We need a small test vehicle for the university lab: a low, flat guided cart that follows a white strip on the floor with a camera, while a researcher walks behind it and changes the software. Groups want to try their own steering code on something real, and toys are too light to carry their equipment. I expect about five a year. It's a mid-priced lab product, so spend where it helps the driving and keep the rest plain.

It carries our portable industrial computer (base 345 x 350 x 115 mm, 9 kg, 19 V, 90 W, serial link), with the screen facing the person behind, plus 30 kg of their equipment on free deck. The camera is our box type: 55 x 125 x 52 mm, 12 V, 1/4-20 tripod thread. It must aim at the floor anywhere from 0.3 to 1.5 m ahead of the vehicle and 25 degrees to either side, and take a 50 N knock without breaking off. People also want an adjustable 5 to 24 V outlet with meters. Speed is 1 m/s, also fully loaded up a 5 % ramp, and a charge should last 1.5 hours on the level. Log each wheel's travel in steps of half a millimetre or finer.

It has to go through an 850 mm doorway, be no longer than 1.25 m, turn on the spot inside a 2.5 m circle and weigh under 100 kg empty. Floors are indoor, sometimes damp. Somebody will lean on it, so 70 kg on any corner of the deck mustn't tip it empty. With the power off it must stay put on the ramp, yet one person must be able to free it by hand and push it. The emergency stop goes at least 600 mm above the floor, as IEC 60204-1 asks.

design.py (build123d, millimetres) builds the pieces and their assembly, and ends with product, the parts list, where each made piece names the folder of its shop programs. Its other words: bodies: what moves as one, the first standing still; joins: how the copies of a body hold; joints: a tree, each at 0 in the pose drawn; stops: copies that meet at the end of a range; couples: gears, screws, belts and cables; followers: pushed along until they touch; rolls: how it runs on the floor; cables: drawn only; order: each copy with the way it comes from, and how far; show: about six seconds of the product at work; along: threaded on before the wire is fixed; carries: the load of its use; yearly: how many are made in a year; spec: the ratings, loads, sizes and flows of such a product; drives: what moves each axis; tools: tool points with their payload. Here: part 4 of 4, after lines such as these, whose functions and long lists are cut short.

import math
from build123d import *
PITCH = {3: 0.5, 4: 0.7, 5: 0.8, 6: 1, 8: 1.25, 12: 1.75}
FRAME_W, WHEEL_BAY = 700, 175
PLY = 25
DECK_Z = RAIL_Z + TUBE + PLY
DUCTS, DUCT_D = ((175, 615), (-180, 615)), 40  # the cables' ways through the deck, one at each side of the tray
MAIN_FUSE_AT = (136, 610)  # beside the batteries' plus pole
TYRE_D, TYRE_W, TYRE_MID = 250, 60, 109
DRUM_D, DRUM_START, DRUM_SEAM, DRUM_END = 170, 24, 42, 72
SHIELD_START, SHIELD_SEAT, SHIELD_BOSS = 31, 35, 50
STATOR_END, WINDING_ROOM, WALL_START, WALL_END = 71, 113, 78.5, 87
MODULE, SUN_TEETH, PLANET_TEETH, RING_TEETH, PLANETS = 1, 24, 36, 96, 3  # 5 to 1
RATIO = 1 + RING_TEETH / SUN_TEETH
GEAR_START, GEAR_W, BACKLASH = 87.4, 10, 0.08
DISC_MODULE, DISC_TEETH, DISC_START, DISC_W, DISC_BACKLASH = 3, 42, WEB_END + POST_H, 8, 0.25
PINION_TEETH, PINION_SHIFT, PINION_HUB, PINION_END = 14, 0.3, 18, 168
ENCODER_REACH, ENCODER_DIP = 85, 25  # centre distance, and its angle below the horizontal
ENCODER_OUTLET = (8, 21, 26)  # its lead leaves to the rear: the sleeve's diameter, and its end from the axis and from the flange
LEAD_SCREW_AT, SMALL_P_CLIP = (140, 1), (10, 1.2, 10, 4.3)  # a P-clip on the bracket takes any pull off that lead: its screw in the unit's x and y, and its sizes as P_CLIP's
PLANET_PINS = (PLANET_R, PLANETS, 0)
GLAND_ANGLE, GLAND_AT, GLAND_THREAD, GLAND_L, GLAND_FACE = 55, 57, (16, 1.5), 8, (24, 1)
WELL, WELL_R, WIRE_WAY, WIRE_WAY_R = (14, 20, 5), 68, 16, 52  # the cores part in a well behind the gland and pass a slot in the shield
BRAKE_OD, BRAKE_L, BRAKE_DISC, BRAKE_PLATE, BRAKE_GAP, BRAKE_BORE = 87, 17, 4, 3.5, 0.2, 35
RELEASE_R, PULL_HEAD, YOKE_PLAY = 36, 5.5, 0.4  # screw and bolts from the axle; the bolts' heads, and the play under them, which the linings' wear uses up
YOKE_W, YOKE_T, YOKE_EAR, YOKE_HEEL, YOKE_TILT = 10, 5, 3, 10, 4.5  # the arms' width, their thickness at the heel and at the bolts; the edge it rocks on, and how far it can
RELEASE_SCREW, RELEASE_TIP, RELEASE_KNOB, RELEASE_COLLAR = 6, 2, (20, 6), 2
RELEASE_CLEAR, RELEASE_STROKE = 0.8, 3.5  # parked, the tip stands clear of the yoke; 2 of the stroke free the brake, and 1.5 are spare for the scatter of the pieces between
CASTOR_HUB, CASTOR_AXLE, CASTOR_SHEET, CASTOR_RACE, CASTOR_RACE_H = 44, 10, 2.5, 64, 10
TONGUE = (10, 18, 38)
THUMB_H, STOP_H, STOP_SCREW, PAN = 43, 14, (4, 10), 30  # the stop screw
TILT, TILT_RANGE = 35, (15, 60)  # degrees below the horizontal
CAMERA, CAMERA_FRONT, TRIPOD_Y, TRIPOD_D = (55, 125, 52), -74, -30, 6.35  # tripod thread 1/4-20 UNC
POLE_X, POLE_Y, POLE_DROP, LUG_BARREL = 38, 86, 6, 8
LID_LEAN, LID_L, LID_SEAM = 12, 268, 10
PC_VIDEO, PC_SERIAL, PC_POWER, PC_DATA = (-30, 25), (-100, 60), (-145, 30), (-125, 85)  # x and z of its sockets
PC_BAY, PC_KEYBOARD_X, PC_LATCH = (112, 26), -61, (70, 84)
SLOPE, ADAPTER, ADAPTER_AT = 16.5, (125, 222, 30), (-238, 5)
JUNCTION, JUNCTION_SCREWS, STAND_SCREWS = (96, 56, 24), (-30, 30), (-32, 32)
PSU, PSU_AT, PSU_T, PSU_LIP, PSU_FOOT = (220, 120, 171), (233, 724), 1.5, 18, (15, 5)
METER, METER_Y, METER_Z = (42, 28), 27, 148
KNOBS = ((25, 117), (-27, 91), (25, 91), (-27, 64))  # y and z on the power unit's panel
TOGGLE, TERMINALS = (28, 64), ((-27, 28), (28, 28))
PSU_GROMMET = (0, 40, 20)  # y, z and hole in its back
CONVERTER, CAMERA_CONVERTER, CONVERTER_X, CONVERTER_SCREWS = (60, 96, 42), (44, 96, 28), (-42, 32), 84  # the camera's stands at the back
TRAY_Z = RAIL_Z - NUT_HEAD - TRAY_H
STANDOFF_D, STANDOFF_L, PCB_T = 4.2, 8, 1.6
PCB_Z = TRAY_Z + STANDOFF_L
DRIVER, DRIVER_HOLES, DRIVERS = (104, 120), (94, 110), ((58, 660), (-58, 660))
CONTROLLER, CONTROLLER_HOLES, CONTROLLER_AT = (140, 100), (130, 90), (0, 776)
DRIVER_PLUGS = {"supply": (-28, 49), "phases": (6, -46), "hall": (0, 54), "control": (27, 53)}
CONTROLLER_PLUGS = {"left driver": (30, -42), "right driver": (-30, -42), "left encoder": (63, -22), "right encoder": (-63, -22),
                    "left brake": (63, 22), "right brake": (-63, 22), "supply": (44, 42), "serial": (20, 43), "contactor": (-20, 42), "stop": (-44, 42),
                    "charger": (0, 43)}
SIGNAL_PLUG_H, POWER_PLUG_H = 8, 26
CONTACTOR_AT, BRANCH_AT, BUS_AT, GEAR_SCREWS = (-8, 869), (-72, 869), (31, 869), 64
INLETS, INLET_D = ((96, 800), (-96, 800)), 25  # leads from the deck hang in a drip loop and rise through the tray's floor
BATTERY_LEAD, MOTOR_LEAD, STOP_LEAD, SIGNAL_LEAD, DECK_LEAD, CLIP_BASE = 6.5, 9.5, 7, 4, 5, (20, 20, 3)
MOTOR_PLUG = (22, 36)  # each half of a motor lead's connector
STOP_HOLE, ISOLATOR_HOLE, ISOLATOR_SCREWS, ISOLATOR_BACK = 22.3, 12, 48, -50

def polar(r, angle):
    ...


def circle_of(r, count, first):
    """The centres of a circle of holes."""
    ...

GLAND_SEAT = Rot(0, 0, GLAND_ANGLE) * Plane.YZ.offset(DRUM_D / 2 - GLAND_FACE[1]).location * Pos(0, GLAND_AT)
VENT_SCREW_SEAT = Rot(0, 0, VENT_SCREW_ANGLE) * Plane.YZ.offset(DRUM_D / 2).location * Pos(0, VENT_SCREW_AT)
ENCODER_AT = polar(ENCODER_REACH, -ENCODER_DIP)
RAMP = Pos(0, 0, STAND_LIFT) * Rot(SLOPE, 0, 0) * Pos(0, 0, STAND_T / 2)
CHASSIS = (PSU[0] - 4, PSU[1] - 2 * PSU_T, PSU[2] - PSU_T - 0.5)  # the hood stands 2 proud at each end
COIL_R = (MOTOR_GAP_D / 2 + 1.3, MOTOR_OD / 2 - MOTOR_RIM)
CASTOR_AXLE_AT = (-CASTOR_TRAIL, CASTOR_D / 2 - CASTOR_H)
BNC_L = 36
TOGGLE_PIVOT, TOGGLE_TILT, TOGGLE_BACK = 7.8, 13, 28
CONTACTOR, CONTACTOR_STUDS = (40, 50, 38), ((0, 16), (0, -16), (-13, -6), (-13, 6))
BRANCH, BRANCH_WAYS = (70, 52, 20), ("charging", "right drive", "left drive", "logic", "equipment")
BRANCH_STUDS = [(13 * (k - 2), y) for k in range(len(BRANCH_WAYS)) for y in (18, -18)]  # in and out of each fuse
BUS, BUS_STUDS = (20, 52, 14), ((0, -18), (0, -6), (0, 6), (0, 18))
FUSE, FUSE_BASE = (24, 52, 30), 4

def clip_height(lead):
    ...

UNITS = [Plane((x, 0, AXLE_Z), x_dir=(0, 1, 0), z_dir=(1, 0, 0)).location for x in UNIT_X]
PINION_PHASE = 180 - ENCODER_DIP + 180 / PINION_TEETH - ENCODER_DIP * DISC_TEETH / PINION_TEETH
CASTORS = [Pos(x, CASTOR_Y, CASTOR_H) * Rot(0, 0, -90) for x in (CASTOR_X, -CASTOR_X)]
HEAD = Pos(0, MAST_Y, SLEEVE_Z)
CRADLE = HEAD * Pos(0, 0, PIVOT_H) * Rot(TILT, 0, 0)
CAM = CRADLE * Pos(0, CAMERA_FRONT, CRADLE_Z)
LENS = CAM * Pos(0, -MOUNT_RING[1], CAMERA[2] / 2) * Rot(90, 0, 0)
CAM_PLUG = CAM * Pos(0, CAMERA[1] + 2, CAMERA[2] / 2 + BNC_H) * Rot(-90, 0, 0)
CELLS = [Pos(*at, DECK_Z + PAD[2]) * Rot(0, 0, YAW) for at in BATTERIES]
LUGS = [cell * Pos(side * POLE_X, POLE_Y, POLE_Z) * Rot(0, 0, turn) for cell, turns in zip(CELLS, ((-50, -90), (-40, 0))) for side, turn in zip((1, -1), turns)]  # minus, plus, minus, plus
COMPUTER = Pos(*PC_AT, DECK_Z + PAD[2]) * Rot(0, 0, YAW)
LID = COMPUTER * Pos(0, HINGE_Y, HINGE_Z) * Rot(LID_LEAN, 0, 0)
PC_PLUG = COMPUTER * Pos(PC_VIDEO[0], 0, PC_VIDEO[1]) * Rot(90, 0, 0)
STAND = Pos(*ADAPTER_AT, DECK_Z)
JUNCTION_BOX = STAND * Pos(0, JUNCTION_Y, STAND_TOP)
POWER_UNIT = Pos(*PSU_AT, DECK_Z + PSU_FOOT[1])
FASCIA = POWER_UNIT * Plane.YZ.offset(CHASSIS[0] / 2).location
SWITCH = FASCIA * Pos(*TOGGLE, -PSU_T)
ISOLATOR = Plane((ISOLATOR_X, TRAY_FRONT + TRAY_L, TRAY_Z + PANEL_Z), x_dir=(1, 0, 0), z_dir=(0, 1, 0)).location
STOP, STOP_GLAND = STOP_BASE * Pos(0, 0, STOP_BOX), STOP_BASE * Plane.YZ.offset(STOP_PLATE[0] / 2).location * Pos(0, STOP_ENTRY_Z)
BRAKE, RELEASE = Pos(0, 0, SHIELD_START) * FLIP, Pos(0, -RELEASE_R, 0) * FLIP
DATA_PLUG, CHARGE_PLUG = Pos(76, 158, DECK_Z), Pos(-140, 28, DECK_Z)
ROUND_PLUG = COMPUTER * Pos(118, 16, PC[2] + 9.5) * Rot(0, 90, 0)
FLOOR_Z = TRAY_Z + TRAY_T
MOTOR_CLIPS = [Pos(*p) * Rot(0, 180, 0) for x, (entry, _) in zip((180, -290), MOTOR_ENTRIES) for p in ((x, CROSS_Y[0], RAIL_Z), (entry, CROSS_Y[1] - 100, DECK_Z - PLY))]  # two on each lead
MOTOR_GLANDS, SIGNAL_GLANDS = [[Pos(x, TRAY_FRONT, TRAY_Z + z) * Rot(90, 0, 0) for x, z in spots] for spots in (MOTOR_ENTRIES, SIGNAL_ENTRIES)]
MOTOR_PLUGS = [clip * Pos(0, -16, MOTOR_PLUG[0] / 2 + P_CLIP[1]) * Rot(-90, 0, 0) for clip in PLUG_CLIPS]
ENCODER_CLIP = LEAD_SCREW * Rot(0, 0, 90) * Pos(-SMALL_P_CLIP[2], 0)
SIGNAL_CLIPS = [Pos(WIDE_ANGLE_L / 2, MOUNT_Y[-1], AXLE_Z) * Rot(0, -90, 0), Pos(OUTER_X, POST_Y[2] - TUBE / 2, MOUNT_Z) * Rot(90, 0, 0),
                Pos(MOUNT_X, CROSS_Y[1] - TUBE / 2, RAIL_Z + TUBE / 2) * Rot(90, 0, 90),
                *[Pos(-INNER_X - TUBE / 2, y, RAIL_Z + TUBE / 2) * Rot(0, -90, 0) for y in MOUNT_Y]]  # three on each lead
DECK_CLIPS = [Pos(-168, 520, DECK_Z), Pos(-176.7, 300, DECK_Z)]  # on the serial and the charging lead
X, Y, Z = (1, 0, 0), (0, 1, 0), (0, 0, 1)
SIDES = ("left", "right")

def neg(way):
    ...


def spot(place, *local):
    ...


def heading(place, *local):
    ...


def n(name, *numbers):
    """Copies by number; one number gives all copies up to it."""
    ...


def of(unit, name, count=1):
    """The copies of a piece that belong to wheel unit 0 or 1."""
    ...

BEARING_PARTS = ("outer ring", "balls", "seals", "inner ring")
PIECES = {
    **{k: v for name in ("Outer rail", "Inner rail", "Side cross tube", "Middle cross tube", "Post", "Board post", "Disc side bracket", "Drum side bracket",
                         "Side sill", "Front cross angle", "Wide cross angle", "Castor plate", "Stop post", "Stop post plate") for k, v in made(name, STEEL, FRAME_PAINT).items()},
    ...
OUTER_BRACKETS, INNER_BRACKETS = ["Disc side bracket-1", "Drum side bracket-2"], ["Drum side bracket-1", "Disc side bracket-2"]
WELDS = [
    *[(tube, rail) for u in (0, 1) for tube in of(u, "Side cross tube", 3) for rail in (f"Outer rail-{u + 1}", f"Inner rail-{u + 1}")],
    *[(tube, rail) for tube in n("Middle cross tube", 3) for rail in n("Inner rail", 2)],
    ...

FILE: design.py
JOINS = [
    *[[a, b, "weld"] for a, b in WELDS],
    *[[lipping, "Deck-1", "glue"] for lipping in n("End trim", 2) + n("Side trim", 2)],
    *[[pad, other, "glue"] for pad, load in zip(n("Hook-and-loop pad", 4), [*n("Battery", 2), "Computer base-1", "Computer base-1"]) for other in ("Deck-1", load)],
    *[[part, "Deck-1", "glue"] for part in (*n("Deck grommet", 2), "Hatch gasket-1")], *[[nut, "Deck-1", "press"] for nut in n("Tee nut", 8)], ["Mast pin-1", "Mast-1", "press"],
    ["Lens glass-1", "Lens barrel-1", "glue"],
    *[[a, b, "press"] for a, b in zip(n("Pole cover", 4), n("Cable lug", 4))],
    ["Video plug-1", "Camera case-1", "press"], ["Video plug-2", "Computer base-1", "press"],
    ["Data plug-1", "Deck-1", "rests"], ["Charge plug-1", "Deck-1", "rests"], ["Round plug-1", "Computer base-1", "rests"],  # unplugged, each on the end of its lead
    ["Power unit grommet-1", "Power unit chassis-1", "snap"],  # rubber, squeezed into its hole
    *[[part, "Tray-1", "snap"] for part in n("Tray grommet", 2)],
    *[[nut, "Power unit chassis-1", "press"] for nut in n("Clinch nut", 8)],  # the sheet flows into their undercut
    *[[clip, base, "glue"] for clip, base in zip(n("Motor lead clip", 4), ("Side cross tube-1", "Deck-1", "Side cross tube-4", "Deck-1"))],
    *[[clip, base, "glue"] for clip, base in zip(n("Encoder lead clip", 6), ("Side sill-1", "Board post-2", "Side cross tube-2", *["Inner rail-2"] * 3))],
    *[[clip, "Deck-1", "glue"] for clip in n("Deck lead clip", 2)],
    *[[a, b, "clamp"] for a, b in zip(n("Motor socket clip", 2), n("Motor socket", 2))],
    *[[meter, "Power unit chassis-1", "snap"] for meter in n("Meter", 2)],
    *[[a, b, "press"] for a, b in zip(n("Knob", 4), n("Potentiometer shaft", 4))],  # pushed on to a D shaft against a spring insert
    ["Isolator knob-1", "Isolator spindle-1", "press"],
    *[[nut, f"Inner rail-{u + 1}", "crimp"] for u in (0, 1) for nut in of(u, "Rivet nut", 3)],
    *[[standoff, "Tray-1", "press"] for standoff in n("Board standoff", 12)],
    *[[a, b, "press"] for a, b in zip(n("Planet bush", 6), n("Planet gear", 6))],
]
BODIES = {
    "frame": ["Outer rail-1"],
    "pan": ["Pan sleeve-1", "Pan lock screw-1", "Pivot screw-1", "Tilt lock washer-1", "Tilt lock screw-1"],
    "camera": ["Tilt bracket-1", "Tripod screw-1", "Camera case-1", "Camera boards-1", "Lens barrel-1", "Lens glass-1", "Video plug-1"],
    "lid": ["Computer lid-1", "Computer screen-1"],
    "toggle": ["Toggle switch lever-1"],
    "stop head": ["Stop button head-1"],
    "isolator knob": ["Isolator knob-1", "Isolator spindle-1"],
    **{f"knob {k}": [f"Knob-{k}", f"Potentiometer shaft-{k}"] for k in range(1, len(KNOBS) + 1)},
}


def hinge(name, on, moves, point, axis, **more):
    return {"name": name, "type": "hinge", "on": on, "moves": moves, "at": point, "axis": axis, **more}


def slide(name, moves, point, axis, travel, **more):
    return {"name": name, "type": "slide", "on": "frame", "moves": moves, "at": point, "axis": axis, "range": [0, travel], **more}


JOINTS = [
    hinge("camera pan", "frame", "pan", spot(HEAD, 0, 0, THUMB_H), Z, range=[-PAN, PAN], holds_by=["Pan lock screw-1", "Mast-1"]),
    hinge("camera tilt", "pan", "camera", spot(CRADLE, TONGUE[0], 0, 0), X, range=[a - TILT for a in TILT_RANGE], holds_by=["Tilt lock washer-1", "Tilt bracket-1"]),
    hinge("computer lid", "frame", "lid", spot(LID, 0, 0, 0), heading(LID, *X), range=[-90 - LID_LEAN, 0], holds_by=["Computer lid-1", "Computer base-1"]),
    hinge("isolator", "frame", "isolator knob", spot(ISOLATOR, 0, 0, 0), Y, range=[0, 60], holds_by=["Isolator spindle-1", "Isolator body-1"]),
    hinge("power switch", "frame", "toggle", spot(SWITCH, 0, 0, TOGGLE_PIVOT), Z, range=[0, 2 * TOGGLE_TILT], holds_by=["Toggle switch lever-1", "Toggle switch body-1"]),
    slide("stop button", "stop head", spot(STOP, 0, 0, 11), neg(Z), 5, holds_by=["Stop button head-1", "Stop button body-1"]),
    *[hinge(f"knob {k}", "frame", f"knob {k}", spot(FASCIA, *p, 0), X, range=[-150, 150], holds_by=[f"Potentiometer shaft-{k}", f"Potentiometer body-{k}"])
      for k, p in enumerate(KNOBS, 1)],
]
STOPS = [*[{"joint": "camera pan", "at": a, "between": ["Pan sleeve-1", "Pan stop screw-1"]} for a in (-PAN, PAN)],
         *[{"joint": "camera tilt", "at": a - TILT, "between": ["Tilt bracket-1", "Tilt lock screw-1"]} for a in TILT_RANGE],
         *[{"joint": "computer lid", "at": a, "between": ["Computer lid-1", "Computer base-1"]} for a in (-90 - LID_LEAN, 0)]]
# The release screw crosses its clearance, then rocks the yoke until the bolts have crossed their play and the plate its gap: two turns, at the end of which the plate lands on the magnet.
# The brake's 230 N of springs ask 113 N of it, about 0.2 N m at the head. Its lead angle of 3.4 degrees locks itself.
RELEASE_TRAVEL = RELEASE_CLEAR + (YOKE_PLAY + BRAKE_GAP) * (RELEASE_R - RELEASE_TIP / 2 - YOKE_HEEL) / (YOKE_HEEL + PULL_HEAD / 2)
RELEASE_TURN = math.floor(360 * RELEASE_TRAVEL / PITCH[RELEASE_SCREW])
COUPLES, FOLLOWERS, DRIVES = [], [], []
for u, side in enumerate(SIDES):
    k, unit, wheel, rotor = u + 1, UNITS[u], f"{side} wheel", f"{side} rotor"
    BODIES[wheel] = [c for name, count in (("Hub", 1), ("Hub bearing outer ring", 2), ("Hub bearing balls", 2), ("Hub bearing seals", 2), ("Drum bearing inner ring", 1),
                                           ("Planet pin", PLANETS), ("Inner rim", 1), ("Outer rim", 1), ("Tyre", 1), ("Inner tube", 1),
                                           ("Rim bolt", 4), ("Hub screw", 6), ("Disc standoff", 4), ("Toothed disc", 1), ("Disc screw", 4)) for c in of(u, name, count)]
    BODIES[rotor] = [f"{name}-{k}" for name in ("Rotor shaft", "Rotor ring", "Sun gear", "Felt ring", "Brake rotor")] + of(u, "Rotor bearing inner ring", 2)
    BODIES[f"{side} pinion"] = [f"Encoder pinion-{k}", f"Encoder shaft-{k}", f"Pinion screw-{k}"]
    BODIES[f"{side} castor fork"], BODIES[f"{side} castor wheel"] = [f"Castor fork-{k}"], [f"Castor wheel-{k}"]
    JOINTS += [hinge(wheel, "frame", wheel, spot(unit, 0, 0, TYRE_MID), X), hinge(rotor, "frame", rotor, spot(unit, 0, 0, STATOR_END), X),
               hinge(f"{side} encoder", "frame", f"{side} pinion", spot(unit, *ENCODER_AT, WHEEL_BAY), X),
               hinge(f"{side} castor swivel", "frame", f"{side} castor fork", spot(CASTORS[u], 0, 0, -CASTOR_RACE_H), Z),
               hinge(f"{side} castor wheel", f"{side} castor fork", f"{side} castor wheel", spot(CASTORS[u], CASTOR_AXLE_AT[0], 0, CASTOR_AXLE_AT[1]), X)]
    for p, (gear, bush, centre) in enumerate(zip(of(u, "Planet gear", PLANETS), of(u, "Planet bush", PLANETS), circle_of(*PLANET_PINS)), 1):
        planet = f"{side} planet {p}"
        BODIES[planet] = [gear, bush]
        JOINTS.append(hinge(planet, wheel, planet, spot(unit, *centre, GEAR_START + GEAR_W / 2), X))
        COUPLES.append({"follows": planet, "drive": wheel, "ratio": -RING_TEETH / PLANET_TEETH, "between": [gear, f"Ring gear-{k}"]})
    # With both release screws turned in, the vehicle can be pushed.
    screw, yoke, plate = (f"{side} {name}" for name in ("brake release", "brake yoke", "brake plate"))
    BODIES |= {screw: [f"Release screw-{k}", f"Release seal-{k}"], yoke: [f"Brake yoke-{k}"], plate: [f"Brake plate-{k}"]}
    JOINTS += [{"name": screw, "type": "screw", "on": "frame", "moves": screw, "at": spot(unit * RELEASE, 0, 0, 0), "axis": X, "pitch": PITCH[RELEASE_SCREW], "range": [0, RELEASE_TURN],
                "holds_by": [f"Release seal-{k}", f"Release housing-{k}"]},
               hinge(yoke, "frame", yoke, spot(unit * BRAKE, 0, YOKE_HEEL, BRAKE_L), neg(Y), range=[0, YOKE_TILT]),
               slide(plate, plate, spot(unit * BRAKE, 0, 0, BRAKE_DISC), neg(X), BRAKE_GAP)]
    FOLLOWERS += [{"joint": body, "between": [BODIES[body][0], BODIES[mover][0]], "toward": -1} for body, mover in ((yoke, screw), (plate, yoke))]
    STOPS += [{"joint": screw, "at": 0, "between": [f"Release screw-{k}", f"Keeper screw-{k}"]}, {"joint": screw, "at": RELEASE_TURN, "between": [f"Brake yoke-{k}", f"Brake plate-{k}"]},
              {"joint": plate, "at": BRAKE_GAP, "between": [f"Brake plate-{k}", f"Brake body-{k}"]}]
    COUPLES += [{"follows": rotor, "drive": wheel, "ratio": RATIO, "between": [f"Sun gear-{k}", of(u, "Planet gear", PLANETS)[0]]},
                {"follows": f"{side} encoder", "drive": wheel, "ratio": -DISC_TEETH / PINION_TEETH, "between": [f"Encoder pinion-{k}", f"Toothed disc-{k}"]}]
    # 0.283 N m an ampere, 5 to 1, 95 %: 11 A gives the rated torque, and the driver's limit of 20 A the peak; 460 degrees a second is 1 m/s
    DRIVES.append({"joint": wheel, "by": [f"Stator stack-{k}", f"Rotor ring-{k}"], "rated": 15, "peak": 27, "speed": 460, "brake": True})
    JOINS += [[f"Stator windings-{k}", f"Stator stack-{k}", "glue"], [f"Hall board-{k}", f"Stator windings-{k}", "glue"],  # potted by the motor's maker
              [f"Stator stack-{k}", f"Drum-{k}", "glue"], [f"Rotor ring-{k}", f"Rotor shaft-{k}", "glue"], [f"Sun gear-{k}", f"Rotor shaft-{k}", "press"],
              *[[race, f"Rotor shaft-{k}", "press"] for race in of(u, "Rotor bearing inner ring", 2)],
              *[[part, f"Hub-{k}", "press"] for part in of(u, "Hub bearing outer ring", 2) + of(u, "Drum bearing inner ring") + of(u, "Planet pin", PLANETS)]]


# The gears run in grease, shut in by the drum bearing, the inner rotor and hub bearings, all sealed, and the felt ring; the brake lies dry behind a second sealed bearing.
# The drum's two joint faces get liquid gasket. All fixed screws of the wheel units and the mast get thread locker, which also seals their holes; the release screw and its O-ring get grease.
# Axle nuts: 30 N m, with the shim that fills the wheel bay. Tyres: 2.5 bar.
def put(names, way=None, travel=60, **more):
    return {"put": [names] if isinstance(names, str) else list(names), **({"from": list(way), "travel": travel} if way else {}), **more}


def group(name, *steps):
    return {"group": name, "steps": list(steps)}


def wheel_unit(u):
    """The steps that build one wheel unit on the bench and fit it to the vehicle."""
    k, side, unit = u + 1, SIDES[u], UNITS[u]
    thin, hub = ([[f"{name} bearing {part}-{2 * u + j}" for part in BEARING_PARTS] for j in (1, 2)] for name in ("Rotor", "Hub"))
    planets = [f"{side} planet {p + 1}" for p in range(PLANETS)]
    return [
        *[group(name, put(gear), put(bush, X, 15)) for name, gear, bush in zip(planets, of(u, "Planet gear", PLANETS), of(u, "Planet bush", PLANETS))],
        group(f"{side} rotor", put(f"Rotor shaft-{k}"), put(f"Felt ring-{k}", X, 35), put(f"Sun gear-{k}", X, 35), put(f"Rotor ring-{k}", neg(X), 70),
              put(thin[0], neg(X), 35), put(thin[1], X, 25)),
        group(f"{side} hub", put(f"Hub-{k}"), put([f"Drum bearing {part}-{k}" for part in BEARING_PARTS], neg(X), 15), put(of(u, "Planet pin", PLANETS), neg(X), 25),
              put(hub[0], neg(X), 30), put(f"Inner spacer-{k}", X, 65), put(hub[1], X, 20), *[put("@" + name, neg(X), 15) for name in planets]),
        group(f"{side} rim", put(f"Inner rim-{k}"), put([f"Tyre-{k}", f"Inner tube-{k}"], X, 70), put(f"Outer rim-{k}", X, 30), put(of(u, "Rim bolt", 4), X, 25),
            put(of(u, "Disc standoff", 4), X, 25)),
        group(f"{side} release screw", put(f"Release screw-{k}"), put(f"Release seal-{k}", X, 30)),
        group(f"{side} release", put(f"Release housing-{k}"), put(f"@{side} release screw", neg(X), 35), put(f"Keeper screw-{k}", heading(unit * RELEASE, *Y), 15)),
        group(f"{side} wheel unit", put(f"Drum-{k}"), put([f"Stator stack-{k}", f"Stator windings-{k}", f"Hall board-{k}"], neg(X), 50), put(f"@{side} rotor", neg(X), 70),
              put(f"Bearing shield-{k}", neg(X), 35), put(of(u, "Shield screw", 4), neg(X), 35),
              put([f"Brake {part}-{k}" for part in ("body", "plate", "rotor", "yoke")], neg(X), 25), put(of(u, "Brake screw", 3), neg(X), 35),
              put(f"Drum cover-{k}", neg(X), 40), put(of(u, "Cover screw", 6), neg(X), 60), put(f"Cable gland-{k}", heading(unit * GLAND_SEAT, *Z), 25),
              put(f"@{side} release", neg(X), 15), put(f"Vent screw-{k}", heading(unit * VENT_SCREW_SEAT, *Z), 15),
              put(f"Ring gear-{k}", X, 20), put(of(u, "Ring screw", 6), X, 35), put(f"Axle-{k}", X, 140), put(f"@{side} hub", X, 150),
              put(f"@{side} rim", X, 175), put(of(u, "Hub screw", 6), X, 135), put(f"Toothed disc-{k}", X, 85), put(of(u, "Disc screw", 4), X, 95), put(f"Outer spacer-{k}", X, 75),
              put(f"Axle shim-{k}", X, 65)),
        group(f"{side} encoder", put(f"Encoder bracket-{k}"), put([f"Encoder body-{k}", f"Encoder shaft-{k}"], X, 30), put(of(u, "Encoder screw", 3), neg(X), 35),
              put(f"Encoder pinion-{k}", neg(X), 25), put(f"Pinion screw-{k}", (0, *polar(1, PINION_PHASE)), 30)),
        put(f"@{side} wheel unit", neg(Y), 180), put(f"Torque screw-{k}", neg(X), 60),
        *[put(f"Axle {part}-{2 * u + j}", way, 60) for j, way in ((1, neg(X)), (2, X)) for part in ("washer", "nut")],
        put(f"@{side} encoder", (0, *polar(1, -ENCODER_DIP - 15)), 80), put(of(u, "Bracket washer", 2), X, 60), put(of(u, "Bracket screw", 2), X, 60),
        put(f"Encoder P-clip-{k}", X, 45), put(f"P-clip screw-{k}", X, 45), put(f"P-clip nut-{k}", neg(X), 15),
        group(f"{side} connector", put([f"Motor socket-{k}", f"Motor plug-{k}"]), put(f"Motor socket clip-{k}", Y, 30)), put(f"@{side} connector", neg(Z), 30),
        put(f"Clip screw-{k}", neg(Z), 40),
    ]


ORDER = [
    put("Inner rail-1"), put(n("Middle cross tube", 3), neg(X)), put("Inner rail-2", neg(X)), put(n("Side cross tube", 6), Z), put(n("Outer rail", 2), Z),
    put(n("Post", 6) + n("Board post", 6), neg(Z)), put(n("Side sill", 2), neg(Z)), put(n("Wide cross angle", 3), neg(Z)),
    put(OUTER_BRACKETS + INNER_BRACKETS, neg(Z)), put("Front cross angle-1", neg(Z)), put(n("Castor plate", 2), neg(Z)), put(n("Rivet nut", 6), neg(Z), 20),
    *[put([f"Castor {part}-{k}" for part in ("top", "fork", "wheel")], neg(Z)) for k in (1, 2)],
    *[put(n("Castor nut", 8)[k::2], path=[[side * 15, 0, 0], [0, 0, -100]]) for k, side in enumerate((-1, 1))], put(n("Castor bolt", 8), Z),
    put(n("Encoder lead clip", 1, 4, 5, 6), path=[[-20, 0, 0], [0, 0, 220]]), put(n("Encoder lead clip", 2, 3), path=[[0, -20, 0], [-40, 0, 0], [0, 0, 130]]),

    group("deck", put("Deck-1"), put(n("Tee nut", 8), neg(Z), 15)), put("@deck", Z),
    put(n("Deck screw", 9), neg(Z)), put(n("Deck grommet", 2), Z), put(n("Motor lead clip", 4), neg(Z), 20), put(n("Deck lead clip", 2), Z, 20),
    put("Side trim-1", X), put("Side trim-2", neg(X)), put("End trim-1", neg(Y)), put("End trim-2", Y),
    put("Side board-1", X), put(of(0, "Side screw", 6), neg(X)), put("Side board-2", neg(X)), put(of(1, "Side screw", 6), X),
    *wheel_unit(0), *wheel_unit(1),
    group("tray", put("Tray-1"), put(n("Board standoff", 12), neg(Z), 15), put([*n("Driver board", 2), "Controller board-1"], Z, 80), put(n("Board screw", 12), Z, 80),
          put(["Contactor-1", "Branch fuses-1", "Minus bar-1"], Z, 80), put(n("Switchgear screw", 6), neg(Z), 15), put(n("Tray grommet", 2), Z, 15),
          put(n("Cable gland", 3, 4) + n("Encoder gland", 2), neg(Y), 15), put(n("Cable gland nut", 2) + n("Encoder gland nut", 2), Y, 10),
          put(["Isolator body-1", "Isolator spindle-1"], path=[[0, -18, 0], [0, 0, 70]]), put("Isolator plate-1", Y, 10), put(n("Isolator screw", 4), Y, 25), put("Isolator knob-1", Y, 30)),
    put("@tray", path=[[0, 0, -10], [0, 420, 0]]), put(n("Tray screw", 6), neg(Z), 25),
    put("Hatch gasket-1", Z), put("Deck hatch-1", Z), put(n("Hatch screw", 4), Z),  # all leads are plugged through the opening before the hatch is shut
    put("Main fuse-1", Z), put(n("Main fuse screw", 2), Z),
    group("stop post", put("Stop post-1"), put("Stop post plate-1", neg(Z), 10), put("Stop post plate-2", Z, 10),
          put(["Stop box-1", "Stop box lid-1", *[f"Stop button {part}-1" for part in ("body", "head", "nut", "contacts")]], Z, 10),
          put(n("Stop box screw", 4), neg(Z), 20), put("Stop box gland-1", X, 15)),
    put("@stop post", Z), put(n("Stop post screw", 4), Z, 40),
    group("chassis", put("Power unit chassis-1"), put(n("Clinch nut", 4), neg(Z), 10), put(n("Clinch nut", 5, 6), Y, 10), put(n("Clinch nut", 7, 8), neg(Y), 10)),
    put(n("Power unit foot", 4), Z), put("@chassis", Z), put(n("Power unit screw", 4), Z, 200), put(["Camera converter-1", "Converter-1"], Z, 180), put(n("Converter screw", 4), Z, 180),
    *[put([f"Potentiometer body-{k}", f"Potentiometer shaft-{k}"], neg(X), 20) for k in range(1, 5)], put(n("Potentiometer nut", 4), X, 20), put(n("Knob", 4), X, 20),
    put(["Toggle switch body-1", "Toggle switch lever-1"], path=[[-13, 0, 0], [0, 3, 0], [-35, 0, 0], [0, 0, 130]]), put("Toggle switch nut-1", X, 35),
    put(n("Binding post", 2), X, 25), put(n("Binding post nut", 2), neg(X), 20), put(n("Meter", 2), X, 30), put("Power unit grommet-1", neg(X), 10),
    put("Power unit hood-1", Z, 180), put(n("Hood screw", 1, 2), neg(Y), 15), put(n("Hood screw", 3, 4), Y, 15),
    group("adapter", put("Adapter stand-1"), put("Computer adapter-1", Z), put("Junction box-1", Z), put(n("Adapter screw", 4), heading(RAMP, 0, 0, -1), 15),
        put(n("Adapter screw", 5, 6), neg(Z), 15)),
    put("@adapter", Z), put(n("Stand screw", 2), Z, 120),
    group("mast", put("Mast-1"), put("Mast pin-1", neg(Z), 15), put("Mast foot-1", neg(Z), 15), put("Mast screw-1", neg(Z), 25)), put("@mast", Z), put(n("Foot screw", 3), Z, 40),
    put("Pan sleeve-1", Z), put("Pan stop screw-1", Y, 25), put("Pan lock screw-1", X, 20),
    group("camera", put(["Camera case-1", "Camera boards-1"]), put(["Lens barrel-1", "Lens glass-1"], heading(LENS, 0, 0, 1), 15), put("Video plug-1", heading(CAM_PLUG, 0, 0, 1), 20),
          put("Tilt bracket-1", heading(CAM, 0, 0, -1), 15), put("Tripod screw-1", heading(CAM, 0, 0, -1), 15)),
    put("@camera", X, 60), put("Tilt lock washer-1", X, 25), put(["Pivot screw-1", "Tilt lock screw-1"], X, 25),
    put(n("Hook-and-loop pad", 4), Z), put([f"Computer {part}-1" for part in ("base", "sockets", "keyboard", "lid", "screen")], Z, 450), put("Video plug-2", heading(PC_PLUG, *Z), 20),
    put(n("Battery", 2), Z, 150), put(n("Cable lug", 4), Z, 20), put(n("Pole bolt", 4), Z, 20), put(n("Pole cover", 4), Z, 20), put("Charge plug-1", Z), put("Data plug-1", Z), put("Round plug-1", neg(Y)),
]


def cable(d, finish, start, leave, way, end, arrive, body="frame", held=1):
    """A cable from start to end through the points of way; its first points (held) move with body."""
    spots = [Vector(p) for p in (start, *way, end)]
    turns = [Vector(leave), *[(b - a).normalized() + (c - b).normalized() for a, b, c in zip(spots, spots[1:], spots[2:])], Vector(arrive)]
    return {"d": d, "finish": finish, "through": [[body if k < held else "frame", [round(v, 1) for v in p], [round(v, 3) for v in t.normalized()]]
                                                  for k, (p, t) in enumerate(zip(spots, turns))]}


def plug(board, place, shift=0, high=SIGNAL_PLUG_H):
    """The mouth of an upright connector."""
    return (board[0] + place[0] + shift, board[1] + place[1], PCB_Z + PCB_T + high)


def stud(unit, size, place):
    return (unit[0] + place[0], unit[1] + place[1], FLOOR_Z + size[2] + 8)


def branch(way, out):
    return stud(BRANCH_AT, BRANCH, BRANCH_STUDS[2 * BRANCH_WAYS.index(way) + out])


def bar(k):
    return stud(BUS_AT, BUS, BUS_STUDS[k])


def hop(d, finish, start, end, top):
    """A short lead that arches from one upright terminal to another."""
    a, b = Vector(start), Vector(end)
    return cable(d, finish, start, Z, [(*tuple(a + (b - a) * share)[:2], top) for share in ((0.25, 0.75) if (b - a).length > 70 else (0.5,))], end, DOWNWARD)


def through(clip, lead):
    """Two points that take a lead straight through its clip."""
    return [spot(clip, 0, y, clip_height(lead)) for y in (-8, 8)]


def descent(u, angle):
    """Points down through the left or right deck grommet, round a drip loop and up through the tray's floor, at one of the places round their bores."""
    (x, y), (a, b), (p, q), (r, s) = DUCTS[u], INLETS[u], polar(11, angle), polar(5.6, angle)
    down = [(x + p, y + q, z) for z in (DECK_Z + 6, DECK_Z - PLY - 6)]
    loop = [(x + p, y + q + 14, 240), ((2 * x + a) / 3 + p, (y + b) / 2 + q, 172), (a + r + (x - a) / 7, b + s - 24, 170 - s)]
    return [*down, *loop, *[(a + r, b + s, z) for z in (TRAY_Z - 8, FLOOR_Z + 8)]]


def inlet(y, z):
    """Two points through the power unit's grommet, off its middle by y and z."""
    return [spot(POWER_UNIT, x - CHASSIS[0] / 2, PSU_GROMMET[0] + y, PSU_GROMMET[1] + z) for x in (-14, 8)]


def beside(way, across, along):
    return [(x + across, y + along, z) for x, y, z in way]


def controller(name, shift=0):
    return plug(CONTROLLER_AT, CONTROLLER_PLUGS[name], shift)


def front(x, z, depth=4):
    return spot(COMPUTER, x, depth, z)


RED, BLACK, PALE, DOWNWARD = "red rubber", "black rubber", "#d8d8d2 plastic", neg(Z)
CAMERA_SUPPLY_X = CONVERTER_X[0] - CAMERA_CONVERTER[0] / 2
POLES = [(spot(lug, -20, 0, LUG_BARREL / 2), heading(lug, -1, 0, 0)) for lug in LUGS]
FUSE_IN, FUSE_OUT = [(MAIN_FUSE_AT[0] + FUSE[0] / 2, MAIN_FUSE_AT[1] + y, DECK_Z + 24) for y in (14, -14)]
LIVE, SWITCHED = spot(ISOLATOR, 14, 0, ISOLATOR_BACK), spot(ISOLATOR, -14, 0, ISOLATOR_BACK)  # the isolator's terminals
FEED, DRIVE_RAIL, COIL = [stud(CONTACTOR_AT, CONTACTOR, p) for p in (CONTACTOR_STUDS[1], CONTACTOR_STUDS[0], CONTACTOR_STUDS[2])]
MINUS_WAY = [spot(CELLS[0], *p) for p in ((5, 109, 124), (-14, 109, 85), (-5, 109, 35), (28, 108, 8), (56, 116, 2), (66, 150, 2), (60, 205, 2), (57, 260, 2), (59, 306, 2), (42, 326, 2))]
FEED_WAY = [(164, 641, 368), (132, 648, 384), (104, 670, 386), (100, 708, 383)]
OUTPUT_WAY = [(96, 706, 374), (106, 660, 376), (122, 600, 378), (116, 566, 356), (84, 556, 341), (50, 554, 339), (0, 552, 338), (-120, 548, 340), (-182, 496, 349), (-226, 436, 356), (-238, 360, 398)]
CHARGE_WAY = [(-151, 100, 339), (-174, 170, 338), *through(DECK_CLIPS[1], DECK_LEAD), (-183, 420, 339), (-187, 515, 339), (-187, 575, 352)]
CHARGE_FORK = (-99, 799, 250)  # where the charging lead's cores part

# Rails: 24 V from the two batteries in series, 56 A at most, through the 60 A main fuse 130 from the plus pole and the 100 A isolator; 10 mm2.
#   Drive rail, 24 V, 22 A rated and 40 A peak: isolator, 50 A contactor, then a 25 A fuse for each driver board (20 A of phase current); 4 mm2.
#   Logic rail, 24 V 2.5 A: isolator, 5 A fuse, controller board; 1 mm2. The board makes 5 V for the encoders, and feeds both brakes, the contactor's coil and the drivers' gates.
#   Equipment rail, 24 V 13 A at most: isolator, 15 A fuse, the power unit's switch; 2.5 mm2. A fixed converter gives the camera 12 V; the adapter takes the 24 V as they are
#   and gives the computer 19 V. The knobs set only the second converter, which feeds nothing but the two panel terminals.
#   Charging, 28.8 V 5 A from an outside charger: plug, 10 A fuse, main fuse, batteries; 1 mm2. No mains comes on board.
#   The charger's coupling bridges the plug's pilot contact to minus. A relay on the controller then takes the supply from both stop contacts: plugged in, the vehicle is braked and can't drive.
# Each motor: three phases of 1.5 mm2, three Hall sensors and its windings' thermistors on its driver board, its brake on the controller, all in one sheath through the drum's gland to a connector.
# Each encoder: a four-core lead to the controller. Each driver: a 16-way lead from the controller. Camera: coaxial lead to the computer. Computer: serial lead to the controller.
# The stop button has two contacts and a four-core lead. One feeds the contactor's coil and both brakes, the other the drivers' gates and precharge: either cuts the drives.
# Each driver limits its own phase current, driving and braking, and shuts its gates when a half bridge reaches 100 C or a winding 110 C. The controller allows 20 A for 5 s, then 11 A,
# and closes the brakes on a wheel that has stalled for 2 s.
CABLES = [
    # batteries: the link between them, plus through the main fuse to the isolator, minus to the bar
    cable(BATTERY_LEAD, BLACK, *POLES[1], [(226, 462, 475), (204, 530, 476), (180, 588, 478), (173, 628, 482), (194, 652, 472), (230, 656, 462), (258, 654, 465)], POLES[2][0], neg(POLES[2][1])),
    cable(BATTERY_LEAD, RED, *POLES[3], [(176, 622, 447), (172, 623, 384)], FUSE_IN, neg(X)),
    cable(BATTERY_LEAD, RED, FUSE_OUT, X, [*descent(0, 240), (92, 820, 250)], LIVE, Y),
    cable(BATTERY_LEAD, BLACK, *POLES[0], [*MINUS_WAY, (255, 652, 341), (215, 648, 358), (192, 630, 364), *descent(0, 20), (94, 812, 272), (58, 836, 288), (34, 849, 268)], bar(0), DOWNWARD),
    # drive rail: isolator to contactor, on through a fuse to each driver, and back to the bar
    cable(BATTERY_LEAD, RED, SWITCHED, neg(Y), [(52, 862, 262), (22, 860, 282)], FEED, (-0.6, -0.2, -0.8)),
    *[item for u, side in enumerate(SIDES) for item in (
        hop(5, RED, DRIVE_RAIL, branch(f"{side} drive", 0), 284 + 8 * u),
        hop(5, RED, branch(f"{side} drive", 1), plug(DRIVERS[u], DRIVER_PLUGS["supply"], 5, POWER_PLUG_H), 292),
        hop(5, BLACK, bar(1 + u), plug(DRIVERS[u], DRIVER_PLUGS["supply"], -5, POWER_PLUG_H), 302 - 22 * u))],
    # the other fuses: logic and equipment behind the isolator, charging ahead of it
    hop(5, RED, FEED, branch("logic", 0), 280), hop(5, RED, FEED, branch("equipment", 0), 273),
    cable(5, RED, LIVE, neg(Y), [(88, 868, 268), (70, 880, 294), (-20, 900, 298), (-88, 892, 284)], branch("charging", 0), DOWNWARD),
    # logic rail; the contactor's coil, the stop button and the drivers' control leads
    hop(2.5, RED, branch("logic", 1), controller("supply", 2), 268), hop(2.5, BLACK, bar(0), controller("supply", -2), 254),
    hop(3.5, BLACK, controller("contactor"), COIL, 276),
    cable(STOP_LEAD, BLACK, spot(STOP, 10, 0, -39), X, [spot(STOP_GLAND, 0, 0, -GLAND_L), spot(STOP_GLAND, 0, 0, 22), spot(STOP_GLAND, 0, 0, 28), (-178, 636, 540), (-181, 628, 420), *descent(1, 110), (-90, 807, 254), (-66, 812, 266)],
          controller("stop"), DOWNWARD),
    *[hop(4, PALE, controller(f"{side} driver"), plug(DRIVERS[u], DRIVER_PLUGS["control"]), 252) for u, side in enumerate(SIDES)],
    # equipment rail: plus to the power unit's switch, minus to its converters
    cable(3.5, RED, branch("equipment", 1), Z, [(-25, 836, 272), (66, 812, 262), *descent(0, 140)[::-1], *FEED_WAY, *inlet(-3, 3), (170, 715, 402), (270, 740, 408)],
          spot(SWITCH, -4.75, 0, -TOGGLE_BACK), X),
    cable(3.5, BLACK, bar(3), Z, [(48, 868, 272), (82, 826, 264), *descent(0, 90)[::-1], *beside(FEED_WAY, 3, 3), *inlet(3, 3)], spot(POWER_UNIT, CAMERA_SUPPLY_X, 12, 18), X),
    # inside the power unit: switch to both converters; the adjustable one to its knobs (volts and amperes, coarse and fine), its meters and the panel terminals
    *[cable(2.5, RED, spot(SWITCH, 4.75, 0, -TOGGLE_BACK), neg(X), [spot(POWER_UNIT, x + 22, 46, 58)], spot(POWER_UNIT, x, CONVERTER[1] / 2 - 12, 12), neg(Y)) for x in CONVERTER_X],
    *[cable(1.4, finish, spot(POWER_UNIT, CONVERTER_X[1] - 14 * (k // 2), y / 2 + lug, PSU_T + CONVERTER[2]), Z, [spot(FASCIA, y + lug, z - 8, -50)], spot(FASCIA, y + lug, z - 14, -4.1), X)
      for k, (y, z) in enumerate(KNOBS) for lug, finish in ((-5, RED), (5, BLACK))],
    *[cable(2.5, BLACK, spot(POWER_UNIT, CONVERTER_X[1] - 28, y, PSU_T + CONVERTER[2]), Z, [spot(FASCIA, y, METER_Z - 20, -80)], spot(FASCIA, y, METER_Z, -22), X) for y in (-METER_Y, METER_Y)],
    *[cable(2.5, finish, spot(POWER_UNIT, CONVERTER_X[1] + CONVERTER[0] / 2, y * 0.8, z - 4), X, [], spot(FASCIA, y, z, -18), X) for finish, (y, z) in zip((RED, BLACK), TERMINALS)],
    cable(2.5, BLACK, spot(POWER_UNIT, CAMERA_SUPPLY_X + CAMERA_CONVERTER[0], 12, 12), X, [], spot(POWER_UNIT, CONVERTER_X[1] - CONVERTER[0] / 2, 12, 12), X),  # common minus
    # two two-core leads to the junction box: 12 V from the camera's converter, and the switched 24 V from its input terminals, which go on to the adapter
    cable(4, BLACK, spot(POWER_UNIT, CAMERA_SUPPLY_X, 2, 12), neg(X), [*inlet(2.4, -3)[::-1], *beside(OUTPUT_WAY, -4, 3)], spot(JUNCTION_BOX, -3, JUNCTION[1] / 2, 12), neg(Y)),
    cable(5, BLACK, spot(POWER_UNIT, CAMERA_SUPPLY_X, -14, 12), neg(X), [*inlet(-2.4, -3)[::-1], *OUTPUT_WAY], spot(JUNCTION_BOX, 3, JUNCTION[1] / 2, 12), neg(Y)),
    cable(5, BLACK, spot(JUNCTION_BOX, -6, 14, JUNCTION[2]), Z, [(-252, 272, 452), (-282, 266, 455), (-316, 262, 434), (-348, 254, 416), (-338, 215, 396), (-335, 90, 350), (-328, 30, 340)],
          spot(STAND * RAMP, -ADAPTER[0] / 2, 14, 12), X),
    cable(5, BLACK, spot(STAND * RAMP, ADAPTER[0] / 2, 190, 14), X, [(-152, 150, 385), (-135, 112, 350), (-104, 125, 348)], front(*PC_POWER), Y),
    # charging lead: plus to its 10 A fuse, minus to the bar, the pilot to the controller
    cable(DECK_LEAD, BLACK, spot(CHARGE_PLUG, 0, 28, 8.5), Y, [*CHARGE_WAY, *descent(1, 235)], CHARGE_FORK, Z),
    cable(2, RED, CHARGE_FORK, Z, [(-100, 810, 264), (-99, 836, 266)], branch("charging", 1), DOWNWARD),
    cable(2, BLACK, CHARGE_FORK, Z, [(-84, 800, 268), (-20, 828, 262), (22, 842, 258)], bar(0), DOWNWARD),
    cable(1.4, PALE, CHARGE_FORK, Z, [(-84, 794, 272), (-40, 804, 266), (-6, 818, 248)], controller("charger"), DOWNWARD),
    # camera: video and 12 V, both with slack for pan and tilt
    cable(5.5, BLACK, spot(CAM_PLUG, 0, 0, BNC_L), heading(CAM_PLUG, 0, 0, 1), [(18, 150, 683), (64, 164, 664), (106, 168, 608), (104, 168, 512), (76, 140, 440), (44, 120, 385)],
          spot(PC_PLUG, 0, 0, BNC_L), Y, "camera"),
    cable(2.5, PALE, spot(CAM, 10, CAMERA[1] + 5, 12), heading(CAM, 0, 1, 0), [(4, 122, 622), (-8, 118, 582), (-20, 104, 536), (-76, 110, 486), (-130, 175, 452), (-165, 235, 432)],
          spot(JUNCTION_BOX, JUNCTION[0] / 2, -4, 18), neg(X), "camera"),
    # computer: bonding lead, serial lead from the controller, data lead, and a keyboard lead tied in a hank
    cable(4.5, BLACK, spot(JUNCTION_BOX, -20, 0, JUNCTION[2]), (0.3, 0, 1), [(-238, 240, 462), (-176, 190, 486), (-112, 150, 510), (-95, 128, 470), (-92, 125, 410), (-92, 150, 378)],
          front(-125, 45), Y),
    cable(DECK_LEAD, PALE, controller("serial"), Z,
          [(0, 808, 256), (-68, 796, 254), *descent(1, 340)[::-1], (-169, 588, 356), *through(DECK_CLIPS[0], DECK_LEAD)[::-1], (-165, 400, 341), (-152, 280, 345),
           (-142, 215, 362), (-130, 160, 400), (-60, 132, 432), (5, 140, 420), (2, 150, 398), (-40, 160, 396)], front(*PC_SERIAL), Y),
    cable(6, PALE, spot(DATA_PLUG, -36, 0, 9), neg(X), [(-9, 126, 339), (-68, 90, 339), (-108, 86, 345), (-125, 96, 386), (-118, 130, 420)], front(*PC_DATA), Y),
    cable(4, PALE, spot(ROUND_PLUG, 0, 0, 52), X, [(232, 208, 463), (222, 190, 470), (160, 192, 476), (100, 202, 458), (62, 178, 454), (46, 162, 440), (84, 166, 444),
                                                   (108, 190, 462), (86, 206, 468), (66, 182, 464), (50, 168, 449), (20, 168, 410), (-5, 166, 372)], front(PC_KEYBOARD_X, PC_VIDEO[1]), Y),
    cable(2.5, "white plastic", (104, 186, 455), Y, [(102, 206, 455), (101, 209, 466), (102, 196, 471), (105, 184, 466), (117, 182, 460)], (224, 184, 497), (1, 0, 0.35)),
]
MOTOR_WAYS = ([(160, 162, 272), (112, 180, 272), (97, 222, 278), (95, 270, 292)], [(-268, 188, 274), (-190, 238, 272), (-120, 256, 275), (-97, 284, 291)])
# From the P-clip by three tie mounts to the tray. The left lead hangs in one shallow bight under the sill, no lower than its encoder
MOUNTED = [through(clip, SIGNAL_LEAD) for clip in SIGNAL_CLIPS]
ENCODER_WAYS = ([(334, 175, 104), (336, 235, 84), (332, 300, 78), (324, 360, 88), (319, 410, 112), *MOUNTED[0], (319, 500, 136), (330, 534, 172), *MOUNTED[1], (326, 542, 268), (298, 542, 293),
                 *MOUNTED[2], (196, 534, 284), (140, 514, 262), (108, 518, 253)],
                [(-133, 164, 118), (-110, 162, 129), (-103, 148, 154), (-114, 139, 191), (-138, 142, 222), (-159, 154, 256), (-157, 172, 288), *MOUNTED[3], *MOUNTED[4], *MOUNTED[5],
                 (-154, 484, 283), (-134, 506, 265), (-107, 524, 254)])
for u, side in enumerate(SIDES):
    unit, (x, y), way = UNITS[u], DRIVERS[u], 1 - 2 * u
    seat, (first, second) = unit * GLAND_SEAT, [through(clip, MOTOR_LEAD) for clip in MOTOR_CLIPS[2 * u:2 * u + 2]]
    inside, fork = unit * Rot(0, 0, GLAND_ANGLE), spot(MOTOR_GLANDS[u], 0, 0, -GLAND_L - 2)
    gripped = [spot(unit * ENCODER_CLIP, 0, along, SIGNAL_LEAD / 2 + SMALL_P_CLIP[1]) for along in (6, -6)]

    def core(d, finish, start, leave, lead_in, across):
        """One of the sheath's cores, from its start in the motor or brake through the well to the gland."""
        bends = [(WELL_R - 3, across, DRUM_SEAM + 2), (WELL_R - 2, across * 0.8, GLAND_AT - 6)]
        return cable(d, finish, spot(inside, *start), heading(inside, *leave), [spot(inside, *p) for p in (*lead_in, *bends)], spot(seat, across * 0.4, 0, -GLAND_L), heading(seat, *Z))

    CABLES += [
        # inside the drum: three phases, the Hall sensors' lead and the brake's
        *[core(2.6, RED, (sum(COIL_R) / 2, k * 3.2, SHIELD_SEAT + 1), X, [], k * 3) for k in (-1, 0, 1)],
        core(2.5, BLACK, (sum(COIL_R) / 2, 6.2, SHIELD_SEAT + 2.5), X, [], 6), core(2, BLACK, (BRAKE_OD / 2, -3, SHIELD_START - 9), (0.2, 0, 1), [(45, -4, 28), (55, -6, 33)], -6),
        # the sheath, from the gland to the plug and from the socket to the tray, where its cores part again
        cable(MOTOR_LEAD, BLACK, spot(seat, 0, 0, -GLAND_L), heading(seat, *Z), [spot(seat, 0, 0, 24), spot(seat, 0, -4, 52), spot(seat, -3, -15, 84), *first, *MOTOR_WAYS[u]],
              spot(MOTOR_PLUGS[u], 0, 0, -MOTOR_PLUG[1]), Y),
        cable(MOTOR_LEAD, BLACK, spot(MOTOR_PLUGS[u], 0, 0, MOTOR_PLUG[1]), Y,
              [spot(MOTOR_CLIPS[2 * u + 1], -4 * way, -25, clip_height(MOTOR_LEAD)), *second, *[spot(MOTOR_GLANDS[u], 0, *p) for p in ((32, 88), (18, 64), (2, 38), (0, 23))]], fork, Y),
        *[cable(2.6, RED, fork, Y, [(fork[0] + 0.7 * k, y - 56, 264)], plug(DRIVERS[u], DRIVER_PLUGS["phases"], k, POWER_PLUG_H), DOWNWARD) for k in (-10, 0, 10)],
        cable(2.5, BLACK, fork, Y, [(x + 24, y - 50, 272), (x + 20, y + 10, 262), (x + 4, y + 40, 252)], plug(DRIVERS[u], DRIVER_PLUGS["hall"]), DOWNWARD),
        cable(2.5, BLACK, fork, Y, [(way * 88, y - 52, 274), (way * 104, y, 264), (way * 98, y + 85, 260), (way * 74, y + 124, 252)], controller(f"{side} brake"), DOWNWARD),
        cable(SIGNAL_LEAD, BLACK, spot(unit * Pos(*ENCODER_AT, WHEEL_BAY), ENCODER_OUTLET[1], 0, ENCODER_OUTLET[2]), Y,
              [*gripped, *ENCODER_WAYS[u], *[spot(SIGNAL_GLANDS[u], 0, 0, z) for z in (30, 21, -GLAND_L, -2 * GLAND_L)], (way * 104, y + 40, 252), (way * 82, y + 84, 252)],
              controller(f"{side} encoder"), DOWNWARD),
    ]

product = {
    "name": "Vision-guided AGV test vehicle",
    "yearly": 5,
    "pieces": PIECES,
    "bodies": BODIES,
    "joins": JOINS,
    "joints": JOINTS,
    "stops": STOPS,
    "couples": COUPLES,
    "followers": FOLLOWERS,
    "drives": DRIVES,
    "rolls": {"along": neg(Y), "wheels": [*[[f"{side} wheel", f"Tyre-{u + 1}"] for u, side in enumerate(SIDES)],
        *[[f"{side} castor wheel", f"Castor wheel-{u + 1}"] for u, side in enumerate(SIDES)]]},
    "tools": [{"on": "Deck-1", "at": [-150, 780, DECK_Z], "payload_kg": 30}],  # the free deck behind the computer
    "carries": [{"on": ["Deck-1"], "newtons": 300}, {"on": ["Deck hatch-1"], "newtons": 300}],
    "cables": CABLES,
    "order": ORDER,
    "show": [{"move": {"camera tilt": 24, "camera pan": 30}, "seconds": 0.8}, {"move": {"camera tilt": 0, "camera pan": 0}, "seconds": 0.8},
             {"move": {"roll": 900}, "seconds": 2.2}, {"move": {"roll": 800, "left castor swivel": 180, "right castor swivel": 180}, "seconds": 0.8},
             {"move": {"roll": 0}, "seconds": 2}],
    "spec": {"grams": 80000,
             "volts": 24, "watts": 350,  # loaded, on a slope of 5 %
             "run_hours": 1.5,  # on the level, at about 210 W
             "work": [{"drive": f"{side} brake release", "by": "finger", "out": f"{side} brake plate", "travel": BRAKE_GAP, "newtons": 230} for side in SIDES]},
}
